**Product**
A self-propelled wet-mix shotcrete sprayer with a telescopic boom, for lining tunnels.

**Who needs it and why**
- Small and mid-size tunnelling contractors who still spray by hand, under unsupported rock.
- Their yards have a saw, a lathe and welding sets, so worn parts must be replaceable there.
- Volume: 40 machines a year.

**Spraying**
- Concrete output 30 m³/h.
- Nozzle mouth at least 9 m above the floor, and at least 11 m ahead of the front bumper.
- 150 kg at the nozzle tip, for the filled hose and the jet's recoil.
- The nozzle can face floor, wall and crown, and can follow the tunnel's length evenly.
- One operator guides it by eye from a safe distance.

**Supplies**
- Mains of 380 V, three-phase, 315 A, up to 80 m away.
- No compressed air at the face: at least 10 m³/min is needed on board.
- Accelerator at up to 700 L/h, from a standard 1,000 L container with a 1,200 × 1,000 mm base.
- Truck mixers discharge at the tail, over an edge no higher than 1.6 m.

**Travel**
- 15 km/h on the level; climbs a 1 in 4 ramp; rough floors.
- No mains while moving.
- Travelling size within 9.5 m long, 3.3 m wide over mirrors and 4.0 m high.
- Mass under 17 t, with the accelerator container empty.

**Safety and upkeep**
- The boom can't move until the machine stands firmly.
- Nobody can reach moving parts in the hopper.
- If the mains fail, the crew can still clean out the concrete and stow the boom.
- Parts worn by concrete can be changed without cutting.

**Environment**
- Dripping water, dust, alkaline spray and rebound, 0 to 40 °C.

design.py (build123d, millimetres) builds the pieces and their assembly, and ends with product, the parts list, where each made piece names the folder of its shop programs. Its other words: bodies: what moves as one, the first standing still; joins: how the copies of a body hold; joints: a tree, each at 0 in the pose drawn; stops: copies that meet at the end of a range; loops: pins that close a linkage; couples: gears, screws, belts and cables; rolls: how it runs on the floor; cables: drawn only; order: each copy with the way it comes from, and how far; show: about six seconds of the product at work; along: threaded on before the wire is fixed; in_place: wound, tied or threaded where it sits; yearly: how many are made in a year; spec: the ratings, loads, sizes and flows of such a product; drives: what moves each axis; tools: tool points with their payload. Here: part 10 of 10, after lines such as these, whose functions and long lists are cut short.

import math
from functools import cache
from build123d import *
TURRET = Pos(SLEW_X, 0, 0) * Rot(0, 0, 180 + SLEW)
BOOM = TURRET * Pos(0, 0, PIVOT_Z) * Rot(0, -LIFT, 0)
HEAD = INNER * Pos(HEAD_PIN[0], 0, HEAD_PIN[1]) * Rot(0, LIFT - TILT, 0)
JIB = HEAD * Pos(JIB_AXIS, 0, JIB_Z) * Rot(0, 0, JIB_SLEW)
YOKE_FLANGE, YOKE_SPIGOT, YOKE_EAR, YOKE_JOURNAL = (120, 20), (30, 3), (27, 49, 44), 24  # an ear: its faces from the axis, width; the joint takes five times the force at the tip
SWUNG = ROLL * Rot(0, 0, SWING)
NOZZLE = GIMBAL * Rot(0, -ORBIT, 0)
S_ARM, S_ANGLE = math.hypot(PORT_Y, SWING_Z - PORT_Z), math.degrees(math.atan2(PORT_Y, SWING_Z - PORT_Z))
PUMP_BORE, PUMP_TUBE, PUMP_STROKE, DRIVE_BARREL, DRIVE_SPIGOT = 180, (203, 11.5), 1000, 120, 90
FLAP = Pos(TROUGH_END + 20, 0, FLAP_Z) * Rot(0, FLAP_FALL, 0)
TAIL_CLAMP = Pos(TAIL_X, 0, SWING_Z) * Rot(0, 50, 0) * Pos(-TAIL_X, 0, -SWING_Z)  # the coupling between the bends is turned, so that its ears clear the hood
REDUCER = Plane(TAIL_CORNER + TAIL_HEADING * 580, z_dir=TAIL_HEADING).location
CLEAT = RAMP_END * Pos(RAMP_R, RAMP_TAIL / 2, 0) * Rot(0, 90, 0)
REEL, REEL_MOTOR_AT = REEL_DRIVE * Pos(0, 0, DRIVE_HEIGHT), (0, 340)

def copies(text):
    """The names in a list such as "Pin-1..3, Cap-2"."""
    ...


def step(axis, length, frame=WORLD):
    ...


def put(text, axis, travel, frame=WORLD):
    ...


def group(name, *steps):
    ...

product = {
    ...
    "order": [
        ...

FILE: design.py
        put("Compressor panel-1..2", "+Y", 20),
        put("Oil panel-1", "+Y", 20),
        put("Cooler mesh-1", "+Y", 20),
        put("Pan screw M6x12-57..64", "-Y", 40),
        put("Pan screw M6x12-65..88", "+Y", 40),
        put("Reel drive housing-1, Reel drive ring-1", "-Y", 240),
        put("Bolt M16x45-21..28", "+Y", 70),
        group("reel",
              {"put": copies("Reel inner disc-1")},
              put("Reel drum-1", "-Y", 20),
              {"put": copies("Cable ramp-1"), "path": [step("+X", 20, REEL), step("+Z", 120, REEL)]},
              group("reel wheel 1",
                    {"put": copies("Reel rim-1")},
                    {"put": copies("Spoke-1"), "path": [[30.64, -0.0, -25.71], step("-Y", 100)]},
                    {"put": copies("Spoke-2"), "path": [[37.59, -0.0, 13.68], step("-Y", 100)]},
                    {"put": copies("Spoke-3"), "path": [[6.95, -0.0, 39.39], step("-Y", 100)]},
                    {"put": copies("Spoke-4"), "path": [step("+Z", 40), step("-Y", 100)]},
                    {"put": copies("Spoke-5"), "path": [step("-X", 40), step("-Y", 100)]},
                    {"put": copies("Spoke-6"), "path": [step("-Z", 40), step("-Y", 100)]}),
              put("@reel wheel 1", "-Y", 700),
              group("reel wheel 2",
                    {"put": copies("Reel rim-2")},
                    {"put": copies("Spoke-7"), "path": [[30.64, -0.0, -25.71], step("-Y", 100)]},
                    {"put": copies("Spoke-8"), "path": [[37.59, -0.0, 13.68], step("-Y", 100)]},
                    {"put": copies("Spoke-9"), "path": [[6.95, -0.0, 39.39], step("-Y", 100)]},
                    {"put": copies("Spoke-10"), "path": [step("+Z", 40), step("-Y", 100)]},
                    {"put": copies("Spoke-11"), "path": [step("-X", 40), step("-Y", 100)]},
                    {"put": copies("Spoke-12"), "path": [step("-Z", 40), step("-Y", 100)]}),
              put("@reel wheel 2", "-Y", 60),
              put("Reel outer disc-1", "-Y", 30)),
        put("@reel", "-Y", 20),
        put("Bolt M16x45-29..32, Bolt M16x45-35..36", "-Y", 750),
        {"put": copies("Bolt M16x45-33..34"), "path": [step("+Z", 60, REEL), step("+Y", 100, REEL), step("+Z", 690, REEL)]},
        put("Slip ring housing-1, Slip ring rotor-1", "+Y", 200),
        put("Cap screw M12x35-45..48", "+Y", 300),
        put("Bolt M10x25-30..33", "-Y", 700),
        put("Cable cleat-1", "+Z", 130, REEL),
        {"put": copies("Bolt M10x20-19..20"), "path": [step("-Z", 40, REEL * CLEAT), step("+Z", 130, REEL)]},
        {"put": copies("Coil sensor-1"), "path": [step("-Y", 120, REEL), step("+Z", 360, REEL)]},
        put("Hub cover-1", "-Y", 20),
        put("Bolt M8x16-42..45", "-Y", 30),
        {"put": copies("Mains cable-1"), "in_place": "wound"},
        group("roller 1",
              {"put": copies("Guide axle-1")},
              put("Guide roller-1", "+Y", 600)),
        put("@roller 1", "+Z", 150),
        group("roller 2",
              {"put": copies("Guide axle-2")},
              put("Guide roller-2", "+Y", 600)),
        put("@roller 2", "+Z", 250),
        group("roller 3",
              {"put": copies("Guide axle-3")},
              put("Guide roller-3", "+Y", 600)),
        {"put": ["@roller 3"], "path": [step("-Z", 115), step("-Y", 900)]},
        put("Cap screw M12x35-49..51", "-Y", 60),
        put("Cap screw M12x35-52", "+Y", 60),
        {"put": copies("Cap screw M12x35-53..54"), "path": [step("+Y", 45), step("+Z", 900)]},
        put("Camera-1", "+Z", 60),
        put("Tote cage-1, Tote bottle-1", "+Z", 450),
        group("outlet bend",
              {"put": copies("Outlet bend-1")},
              put("Bend collar-3", "-X", 20),
              put("Bend collar-4", "+Y", 20)),
        put("@outlet bend", "+X", 20),
        put("Bend coupling-3", "+Y", 160),
        put("Bend coupling-4", "-Y", 160),
        put("Bolt M12x40-13", "+Y", 140),
        put("Bolt M12x40-14", "-Y", 140),
        group("tail bend",
              {"put": copies("Tail bend-1")},
              put("Bend collar-5", "-Y", 20),
              put("Bend collar-6", "+Z", 30, REDUCER),
              put("Handle-8", "+Z", 30)),
        put("@tail bend", "+Y", 180),
        put("Bend coupling-5", "+Z", 100, TAIL_CLAMP),
        put("Bend coupling-6", "-Z", 100, TAIL_CLAMP),
        put("Bolt M12x40-15", "+Z", 140, TAIL_CLAMP),
        put("Bolt M12x40-16", "-Z", 140, TAIL_CLAMP),

        group("reducer",
              {"put": copies("Reducer-1")},
              put("Bend collar-7", "-Z", 30, REDUCER),
              put("Line collar-3", "+Z", 30, REDUCER)),
        put("@reducer", "+Z", 200),
        put("Bend coupling-7", "+Z", 170),
        put("Bend coupling-8", "-Z", 100),
        put("Bolt M12x40-21", "+Z", 140),
        put("Bolt M12x40-22", "-Z", 140),
        group("riser",
              {"put": copies("Riser pipe-1")},
              put("Line collar-2", "-Z", 30, REDUCER),
              put("Line collar-1", "-X", 20),
              put("Handle-9", "+Z", 20)),
        put("@riser", "+Z", 200),
        group("wheel pipe",
              {"put": copies("Middle pipe-1")},
              put("Line collar-4", "+X", 20),
              put("Line collar-5", "-X", 20),
              put("Handle-10", "+Z", 20)),
        put("@wheel pipe", "+Z", 150),
        put("Line coupling-1, Line coupling-3", "+Z", 90),
        put("Line coupling-2, Line coupling-4", "-Z", 90),
        put("Bolt M12x40-17, Bolt M12x40-19", "+Z", 120),
        put("Bolt M12x40-18, Bolt M12x40-20", "-Z", 120),
        group("rear pipe",
              {"put": copies("Rear pipe-1")},
              put("Line collar-6", "+X", 20),
              put("Line collar-7", "-X", 20)),
        put("@rear pipe", "+Z", 150),
        group("middle pipe",
              {"put": copies("Middle pipe-2")},
              put("Line collar-8", "+X", 20),
              put("Line collar-9", "-X", 20)),
        put("@middle pipe", "+Z", 150),
        group("front pipe",
              {"put": copies("Front pipe-1")},
              put("Line collar-10", "+X", 20),
              put("Line collar-11", "-X", 20)),
        put("@front pipe", "+Z", 150),
        put("Pipe clip-1..4", "+Z", 130),
        put("Pipe clip-5", "+Z", 130),
        put("Bolt M10x20-29..30", "+Z", 130),
        put("Bolt M10x20-21..28", "+Z", 150),
        put("Hose end-1", "-X", 20),
        put("Line coupling-5, Line coupling-7, Line coupling-9, Line coupling-11", "+Z", 90),
        put("Line coupling-6, Line coupling-8, Line coupling-10, Line coupling-12", "-Z", 90),
        put("Bolt M12x40-23, Bolt M12x40-25, Bolt M12x40-27, Bolt M12x40-29", "+Z", 120),
        put("Bolt M12x40-24, Bolt M12x40-26, Bolt M12x40-28, Bolt M12x40-30", "-Z", 120),
        put("Rinse box end-2", "+Z", 30),
        put("Outlet flap-1", "+X", 450, FLAP),
        put("Skirt washer-13..15", "+Z", 40, FLAP),
        put("Bolt M8x16-46..48", "+Z", 40, FLAP),
        put("Rest pad-1..2", "+Z", 100),
        put("Rest switch-1", "-X", 60),
        put("Pan screw M6x12-1..2", "-X", 60),
        put("Leg pressure switch-1..2", "+X", 45),
        put("Leg pressure switch-3..4", "-X", 45),
        put("Headlamp-1..2", "-Z", 30),
        put("Bolt M8x16-38..41", "-Z", 100),
        put("Slewing ring outer-1, Slewing ring inner-1", "+Z", 100),
        put("Cap screw M16x120-1..18", "+Z", 170),
        group("turret",
              {"put": copies("Turret plate-1")},
              put("Turret cheek-1", "+Z", 20),
              put("Turret cheek-2", "+Y", 280, TURRET),
              put("Turret web-1", "+Z", 750),
              put("Inner cheek-1..2", "+X", 400, TURRET),
              put("Slew stop-2", "-Z", 20),
              put("Gear guard-1", "-Z", 100),
              put("Pivot boss-1", "-Y", 60, TURRET),
              put("Pivot boss-2", "+Y", 60, TURRET),
              put("Lift foot boss-1", "-Y", 170, TURRET),
              put("Lift foot boss-2", "+Y", 170, TURRET),
              put("Master foot boss-1", "-Y", 180, TURRET),
              put("Master foot boss-2", "+Y", 180, TURRET),
              put("Pin keeper-5..7", "-Y", 20, TURRET),
              put("Filler-4..5", "+Z", 40),
              put("Valve shelf-1", "-Y", 40, TURRET),
              put("Flat bar-5", "+Z", 20),
              put("Slew gearmotor-1, Slew gearmotor shaft-1", "+Z", 140),
              put("Bolt M12x40-31..36", "+Z", 500)),
        put("@turret", "+Z", 130),
        put("Cap screw M24x60-1..6, Cap screw M24x60-8..12", "+Z", 800),
        put("Cap screw M24x60-7", "+Z", 90),
        put("Boom valve bank-1", "-Y", 190, TURRET),
        put("Bolt M10x25-34..35", "+Z", 230),
        put("Bolt M10x25-36..37", "+Z", 600),
        {"put": copies("Lock nut M10-16, Lock nut M10-18"), "path": [step("-Z", 25), step("-Y", 800, TURRET)]},
        {"put": copies("Lock nut M10-17, Lock nut M10-19"), "path": [step("-Z", 25), step("-Y", 900, TURRET)]},
        group("boom",
              {"put": copies("Boom bottom-1")},
              put("Boom side-1", "-Y", 30, TURRET),
              put("Boom side-2", "+Y", 30, TURRET),
              put("Boom top-1", "+Z", 750, BOOM),
              put("Root doubler-1", "-Y", 30, TURRET),
              put("Root doubler-2", "+Y", 30, TURRET),
              put("Root tube-1", "-Y", 150, TURRET),
              put("Root tube-2", "+Y", 150, TURRET),
              put("Base boss-1", "-Y", 140, TURRET),
              put("Base boss-2", "+Y", 140, TURRET),
              put("Cylinder lug-1", "-Y", 90, TURRET),
              put("Cylinder lug-2", "+Y", 90, TURRET),
              put("Eye boss 60-1", "-Y", 130, TURRET),
              put("Eye boss 60-2", "+Y", 130, TURRET),
              put("Eye boss 40-1", "-Y", 140, TURRET),
              put("Eye boss 40-2", "+Y", 140, TURRET),
              put("Pin keeper-8..10", "-Y", 20, TURRET),
              put("Boom collar-1", "+X", 70, BOOM),
              put("Hose cover-1", "-Y", 40, TURRET),
              put("Jib rest-1", "+Z", 30, BOOM),
              put("Hose horn-1..2", "+Y", 30, TURRET),
              put("Sling eye-1", "+Z", 30, BOOM),
              put("Sling eye-2", "+Y", 180, TURRET),
              put("Boom shoe-1", "-Z", 30, BOOM),
              put("Boom shoe-2", "+Z", 110, BOOM),
              put("Lamp bracket-1", "+Z", 30, BOOM),
              put("Root bush-1", "+Y", 110, TURRET),
              put("Root bush-2", "-Y", 110, TURRET),
              put("Rest pad-7..12", "+Z", 30, BOOM),
              group("inner boom",
                    {"put": copies("Inner boom side-2")},
                    put("Inner boom flange-1..2", "-Y", 30, TURRET),
                    put("Inner boom side-1", "-Y", 30, TURRET),
                    put("Eye boss 40-3", "-Y", 120, TURRET),
                    put("Eye boss 40-4", "+Y", 120, TURRET),
                    put("Eye boss 60-3", "-Y", 110, TURRET),
                    put("Eye boss 60-4", "+Y", 110, TURRET),
                    put("Inner boom end-1", "+X", 30, BOOM),
                    put("Tip lug-1", "-Y", 30, TURRET),
                    put("Tip lug-2", "+Y", 30, TURRET),
                    put("Tip boss-1", "-Y", 50, TURRET),
                    put("Tip boss-2", "+Y", 50, TURRET),
                    put("Pin keeper-11..13", "-Y", 20, TURRET),
                    put("Pad shim-1..2", "+Z", 30, BOOM),
                    put("Slide pad-1..2", "+Z", 30, BOOM),
                    put("Pad shim-3..4", "-Z", 30, BOOM),
                    put("Slide pad-3..4", "-Z", 30, BOOM),
                    put("Pad shim-5..6", "-Y", 30, TURRET),
                    put("Slide pad-5..6", "-Y", 30, TURRET),
                    put("Pad shim-7..8", "+Y", 30, TURRET),
                    put("Slide pad-7..8", "+Y", 30, TURRET),
                    {"put": copies("Bolt M10x20-31..34"), "path": [step("-Z", 30, BOOM), step("-X", 200, BOOM)]},
                    {"put": copies("Bolt M10x20-35..38"), "path": [step("+Z", 30, BOOM), step("-X", 200, BOOM)]},
                    {"put": copies("Bolt M10x20-39..42"), "path": [step("+Y", 30, BOOM), step("-X", 200, BOOM)]},
                    {"put": copies("Bolt M10x20-43..46"), "path": [step("-Y", 30, BOOM), step("-X", 200, BOOM)]},
                    put("Boom telescope barrel-1, Boom telescope rod-1", "-X", 2300, BOOM),
                    put("Eye pin 40-3", "-Y", 280, TURRET),
                    put("Small pin cap-4", "+Y", 30, TURRET),
                    put("Sunk screw M12x45-18", "+Y", 60, TURRET),
                    put("Head barrel-1, Head rod-1", [-0.80876, -0.31045, 0.49952], 750),
                    put("Eye pin 60-1", "-Y", 280, TURRET),
                    put("Large pin cap-1", "+Y", 30, TURRET),
                    put("Sunk screw M12x45-19", "+Y", 60, TURRET)),
              put("@inner boom", "+X", 3750, BOOM),
              put("Base pin-1", "-Y", 450, TURRET),
              put("Small pin cap-5", "+Y", 30, TURRET),
              put("Sunk screw M12x45-20", "+Y", 60, TURRET),
              {"put": copies("Pad shim-9..10"), "path": [step("+X", 370, BOOM), step("+Z", 200, BOOM)]},
              {"put": copies("Pad shim-11..12"), "path": [step("+X", 370, BOOM), step("-Z", 200, BOOM)]},
              {"put": copies("Slide pad-9..10"), "path": [step("+X", 370, BOOM), step("+Z", 200, BOOM)]},
              {"put": copies("Slide pad-11..12"), "path": [step("+X", 370, BOOM), step("-Z", 200, BOOM)]},
              {"put": copies("Pad shim-13"), "path": [step("+X", 370, BOOM), step("+Y", 300, TURRET)]},
              {"put": copies("Slide pad-13"), "path": [step("+X", 370, BOOM), step("+Y", 300, TURRET)]},
              {"put": copies("Pad shim-14"), "path": [step("+X", 370, BOOM), step("+Y", 300, TURRET)]},
              {"put": copies("Slide pad-14"), "path": [step("+X", 370, BOOM), step("+Y", 300, TURRET)]},
              {"put": copies("Pad shim-15"), "path": [step("+X", 370, BOOM), step("-Y", 200, TURRET)]},
              {"put": copies("Slide pad-15"), "path": [step("+X", 370, BOOM), step("-Y", 200, TURRET)]},
              {"put": copies("Pad shim-16"), "path": [step("+X", 370, BOOM), step("-Y", 200, TURRET)]},
              {"put": copies("Slide pad-16"), "path": [step("+X", 370, BOOM), step("-Y", 200, TURRET)]},
              put("Bolt M10x25-38..41", "+Z", 50, BOOM),
              put("Bolt M10x25-42..45", "-Z", 550, BOOM),
              put("Bolt M10x25-46..49", "+Y", 80, TURRET),
              put("Bolt M10x25-50..53", "-Y", 80, TURRET),
              put("Tilt sensor-1", "+Z", 30, BOOM),
              put("Pan screw M6x12-89..90", "+Z", 50, BOOM),
              put("Work lamp-1", [0.89514, 0.34361, -0.28402], 130),
              put("Bolt M8x16-49..50", [0.26515, 0.10178, 0.95882], 230)),
        put("@boom", "+Z", 280),
        put("Pivot pin-1", "-Y", 450, TURRET),
        put("Large pin cap-2", "+Y", 30, TURRET),
        put("Sunk screw M12x45-21", "+Y", 60, TURRET),
        put("Master barrel-1, Master rod-1", [-0.7886, -0.30271, -0.53524], 1600),
        put("Master foot pin-1", "-Y", 450, TURRET),
        put("Small pin cap-6", "+Y", 30, TURRET),
        put("Sunk screw M12x45-22", "+Y", 60, TURRET),
        put("Eye pin 40-4", "-Y", 400, TURRET),
        put("Small pin cap-7", "+Y", 50, TURRET),
        put("Sunk screw M12x45-23", "+Y", 70, TURRET),
        put("Lift barrel-1, Lift rod-1", [-0.80154, -0.30768, -0.51271], 1400),
        put("Lift foot pin-1", "-Y", 450, TURRET),
        put("Large pin cap-3", "+Y", 30, TURRET),
        put("Sunk screw M12x45-24", "+Y", 60, TURRET),
        put("Eye pin 60-2", "-Y", 400, TURRET),
        put("Large pin cap-4", "+Y", 50, TURRET),
        put("Sunk screw M12x45-25", "+Y", 70, TURRET),
        group("head",
              {"put": copies("Head top-1")},
              put("Head side-1", "-Z", 30, HEAD),
              put("Head side-2", "+Y", 190, TURRET),
              put("Head front-1", "+X", 60, HEAD),
              put("Head tube-1", "+Y", 250, TURRET),
              put("Tip boss-3", "-Y", 90, TURRET),
              put("Tip boss-4", "+Y", 90, TURRET),
              put("Pin keeper-14", "-Y", 20, TURRET),
              put("Head bush-1", "+Y", 90, TURRET),
              put("Head bush-2", "-Y", 90, TURRET),
              put("Tilt sensor-2", "+X", 30, HEAD),
              put("Pan screw M6x12-91..92", "+X", 80, HEAD),
              put("Worm drive housing-1, Worm drive ring-1", "+Z", 30, HEAD),
              put("Bolt M16x45-37..40, Bolt M16x45-42..44", "-Z", 450, HEAD),
              {"put": copies("Bolt M16x45-41"), "path": [step("-Z", 45, HEAD), step("-X", 200, HEAD)]}),
        put("@head", "+Z", 300),
        put("Head pin-1", "-Y", 350, TURRET),
        put("Large pin cap-5", "+Y", 30, TURRET),
        put("Sunk screw M12x45-26", "+Y", 60, TURRET),
        put("Head eye pin-1", "-Y", 280, TURRET),
        put("Large pin cap-6", "+Y", 30, TURRET),
        put("Sunk screw M12x45-27", "+Y", 60, TURRET),
        group("jib",
              {"put": copies("Jib half-1")},
              put("Jib half-2", "-Y", 30, JIB),
              put("Saddle rib-1..2", "-Z", 90, HEAD),
              put("Saddle side-1", "-Y", 60, JIB),
              put("Saddle side-2", "+Y", 60, JIB),
              put("Saddle plate-1", "-Z", 20, HEAD),
              put("Jib collar-1", "+X", 60, JIB),
              put("Jib valve guard-1", "+Z", 130, HEAD),
              put("Jib hose cover-1", "-Z", 130, HEAD),
              put("Eye boss 40-5", "-Y", 110, JIB),
              put("Eye boss 40-6", "+Y", 110, JIB),
              put("Pin keeper-15", "-Y", 20, JIB),
              put("Sling eye-3", "+Y", 30, JIB),
              group("jib slide",
                    {"put": copies("Slide half-1")},
                    put("Slide half-2", "-Y", 30, JIB),
                    put("Slide boss-1", "-Y", 90, JIB),
                    put("Slide boss-2", "+Y", 90, JIB),
                    put("Pin keeper-16", "-Y", 20, JIB),
                    put("Slide end-1", "+X", 30, JIB),
                    put("Pad shim-17", [-0.19438, 0.44925, 0.872], 20),
                    put("Slide pad-17", [-0.19438, 0.44925, 0.872], 20),
                    put("Pad shim-18", [-0.34936, 0.38976, -0.85207], 30),
                    put("Slide pad-18", [-0.34936, 0.38976, -0.85207], 30),
                    put("Pad shim-19", [0.19438, -0.44925, -0.872], 20),
                    put("Slide pad-19", [0.19438, -0.44925, -0.872], 20),
                    put("Pad shim-20", [0.34936, -0.38976, 0.85207], 30),
                    put("Slide pad-20", [0.34936, -0.38976, 0.85207], 30),
                    {"put": copies("Bolt M10x20-47..48"), "path": [[4.86, -11.23, -21.8], step("-X", 200, JIB)]},
                    {"put": copies("Bolt M10x20-49..50"), "path": [[8.73, -9.74, 21.3], step("-X", 200, JIB)]},
                    {"put": copies("Bolt M10x20-51..52"), "path": [[-4.86, 11.23, 21.8], step("-X", 200, JIB)]},
                    {"put": copies("Bolt M10x20-53..54"), "path": [[-8.73, 9.74, -21.3], step("-X", 200, JIB)]},
                    put("Jib telescope barrel-1, Jib telescope rod-1", "-X", 2200, JIB),
                    put("Slide pin-1", "-Y", 200, JIB),
                    put("Small pin cap-8", "+Y", 30, JIB),
                    put("Sunk screw M12x45-28", "+Y", 60, JIB)),
              put("@jib slide", "+X", 3100, JIB),
              put("Eye pin 40-5", "-Y", 270, JIB),
              put("Small pin cap-9", "+Y", 30, JIB),
              put("Sunk screw M12x45-29", "+Y", 60, JIB),
              {"put": copies("Pad shim-21"), "path": [step("+X", 300, JIB), [-19.44, 44.93, 87.2]]},
              {"put": copies("Slide pad-21"), "path": [step("+X", 300, JIB), [-19.44, 44.93, 87.2]]},
              {"put": copies("Pad shim-22"), "path": [step("+X", 300, JIB), [-104.81, 116.93, -255.62]]},
              {"put": copies("Slide pad-22"), "path": [step("+X", 300, JIB), [-104.81, 116.93, -255.62]]},
              {"put": copies("Pad shim-23"), "path": [step("+X", 300, JIB), [58.31, -134.78, -261.6]]},
              {"put": copies("Slide pad-23"), "path": [step("+X", 300, JIB), [58.31, -134.78, -261.6]]},
              {"put": copies("Pad shim-24"), "path": [step("+X", 300, JIB), [34.94, -38.98, 85.21]]},
              {"put": copies("Slide pad-24"), "path": [step("+X", 300, JIB), [34.94, -38.98, 85.21]]},
              put("Bolt M10x20-55..56", [-0.19438, 0.44925, 0.872], 50),
              put("Bolt M10x20-57..58", [-0.34936, 0.38976, -0.85207], 50),
              put("Bolt M10x20-59..60", [0.19438, -0.44925, -0.872], 40),
              put("Bolt M10x20-61..62", [0.34936, -0.38976, 0.85207], 50)),
        put("@jib", "+Z", 30, HEAD),
        put("Bolt M16x45-45..48", "+Z", 450, HEAD),
        {"put": copies("Bolt M16x45-49..52"), "path": [step("+Z", 100, HEAD), step("-Y", 300, JIB)]},
        put("Roll actuator-1, Roll actuator shaft-1", "+X", 30, JIB),
        put("Cap screw M12x35-55..60", "+X", 600, JIB),
        put("Swing bracket-1", "+X", 30, JIB),
        put("Cap screw M12x35-61..68", "+X", 290, JIB),
        put("Swing actuator-1, Swing actuator shaft-1", "+Z", 250, HEAD),
        put("Cap screw M12x35-69..72", "+Z", 260, HEAD),
        put("Orbit bracket-1", "-Z", 30, HEAD),
        put("Cap screw M12x35-73..80", "-Z", 210, HEAD),
        group("nozzle",
              {"put": copies("Nozzle pipe-1")},
              put("Line collar-12", "+X", 30, NOZZLE),
              put("Line collar-13", "-X", 30, NOZZLE),
              put("Nozzle saddle-1..2", "+Z", 60, NOZZLE),
              put("Nozzle seat-1", "+Z", 30, NOZZLE),
              put("Hose end-2", "-X", 30, NOZZLE),
              put("Line coupling-13", "-Z", 90, NOZZLE),
              put("Line coupling-14", "+Z", 90, NOZZLE),
              put("Bolt M12x40-37", "-Z", 120, NOZZLE),
              put("Bolt M12x40-38", "+Z", 120, NOZZLE),
              put("Gimbal fork-1..2, Gimbal cross-1", "+X", 30, NOZZLE),
              {"put": copies("Cap screw M12x35-81, Cap screw M12x35-82"), "path": [step("-X", 45, NOZZLE), step("-Y", 100, NOZZLE)]},
              {"put": copies("Cap screw M12x35-83, Cap screw M12x35-84"), "path": [step("-X", 45, NOZZLE), step("+Y", 100, NOZZLE)]},
              put("Crank ball seat-1, Crank ball-1", "-X", 40, NOZZLE),
              {"put": copies("Bolt M20x60-50"), "path": [step("+X", 65, SWUNG), step("+Z", 110, HEAD)]},
              put("Nut M20-73", "-X", 40, SWUNG),
              put("Orbit crank-1", "-X", 30, SWUNG)),
        {"put": ["@nozzle"], "path": [step("-X", YOKE_SPIGOT[1] + 1, SWUNG), step("+Y", 200, SWUNG)]},
        put("Cap screw M12x35-85..88", "+X", 60, SWUNG),
        put("Orbit motor-1, Orbit motor shaft-1", "-X", 80, SWUNG),
        put("Bolt M12x40-39", "+Y", 80, SWUNG),
        put("Cap screw M12x35-89..90", "-X", 170, SWUNG),
        group("nozzle front",
              {"put": copies("Mixing body-1")},
              put("Line collar-14", "-X", 30, NOZZLE),
              put("Injector ring-1", "+X", 130, NOZZLE),
              put("Mixer O-ring-1", "+X", 30, NOZZLE),
              put("Nozzle cone-1", "+X", 30, NOZZLE),
              put("Bolt M8x16-51..58", "+X", 300, NOZZLE),
              put("Nozzle tip-1", "+X", 30, NOZZLE),
              put("Mixer nipple-2", "+Y", 40, SWUNG),
              put("Mixer nipple-1", "-Y", 40, SWUNG)),
        put("@nozzle front", "+X", 30, NOZZLE),
        put("Line coupling-15", "-Z", 90, NOZZLE),
        put("Line coupling-16", "+Z", 350, NOZZLE),
        put("Bolt M12x40-40", "-Z", 120, NOZZLE),
        put("Bolt M12x40-41", "+Z", 120, NOZZLE),
    ],
    "show": [
        {"move": {"lift": 14, "boom telescope": 1100, "head pitch": -14, "slew": -14, "jib slew": 10, "nozzle swing": 50, "orbit": 360, "piston 1": PUMP_STROKE, "piston 2": -PUMP_STROKE, "agitator": 180}, "seconds": 2},
        {"move": {"jib telescope": 1000, "nozzle roll": 80, "orbit": 1080, "S-tube": round(-2 * S_ANGLE, 2), "agitator": 360}, "seconds": 1.5},
        {"move": {"jib telescope": -400, "nozzle roll": -40, "slew": -35, "jib slew": 25, "orbit": 1800, "piston 1": 0, "piston 2": 0, "agitator": 540}, "seconds": 1.5},
        {"move": {"lift": 0, "boom telescope": 0, "head pitch": 0, "slew": 0, "jib slew": 0, "jib telescope": 0, "nozzle roll": 0, "nozzle swing": 0, "orbit": 2160, "S-tube": 0, "agitator": 720}, "seconds": 1.5},
    ],
    "spec": {"grams": 15200000},
}
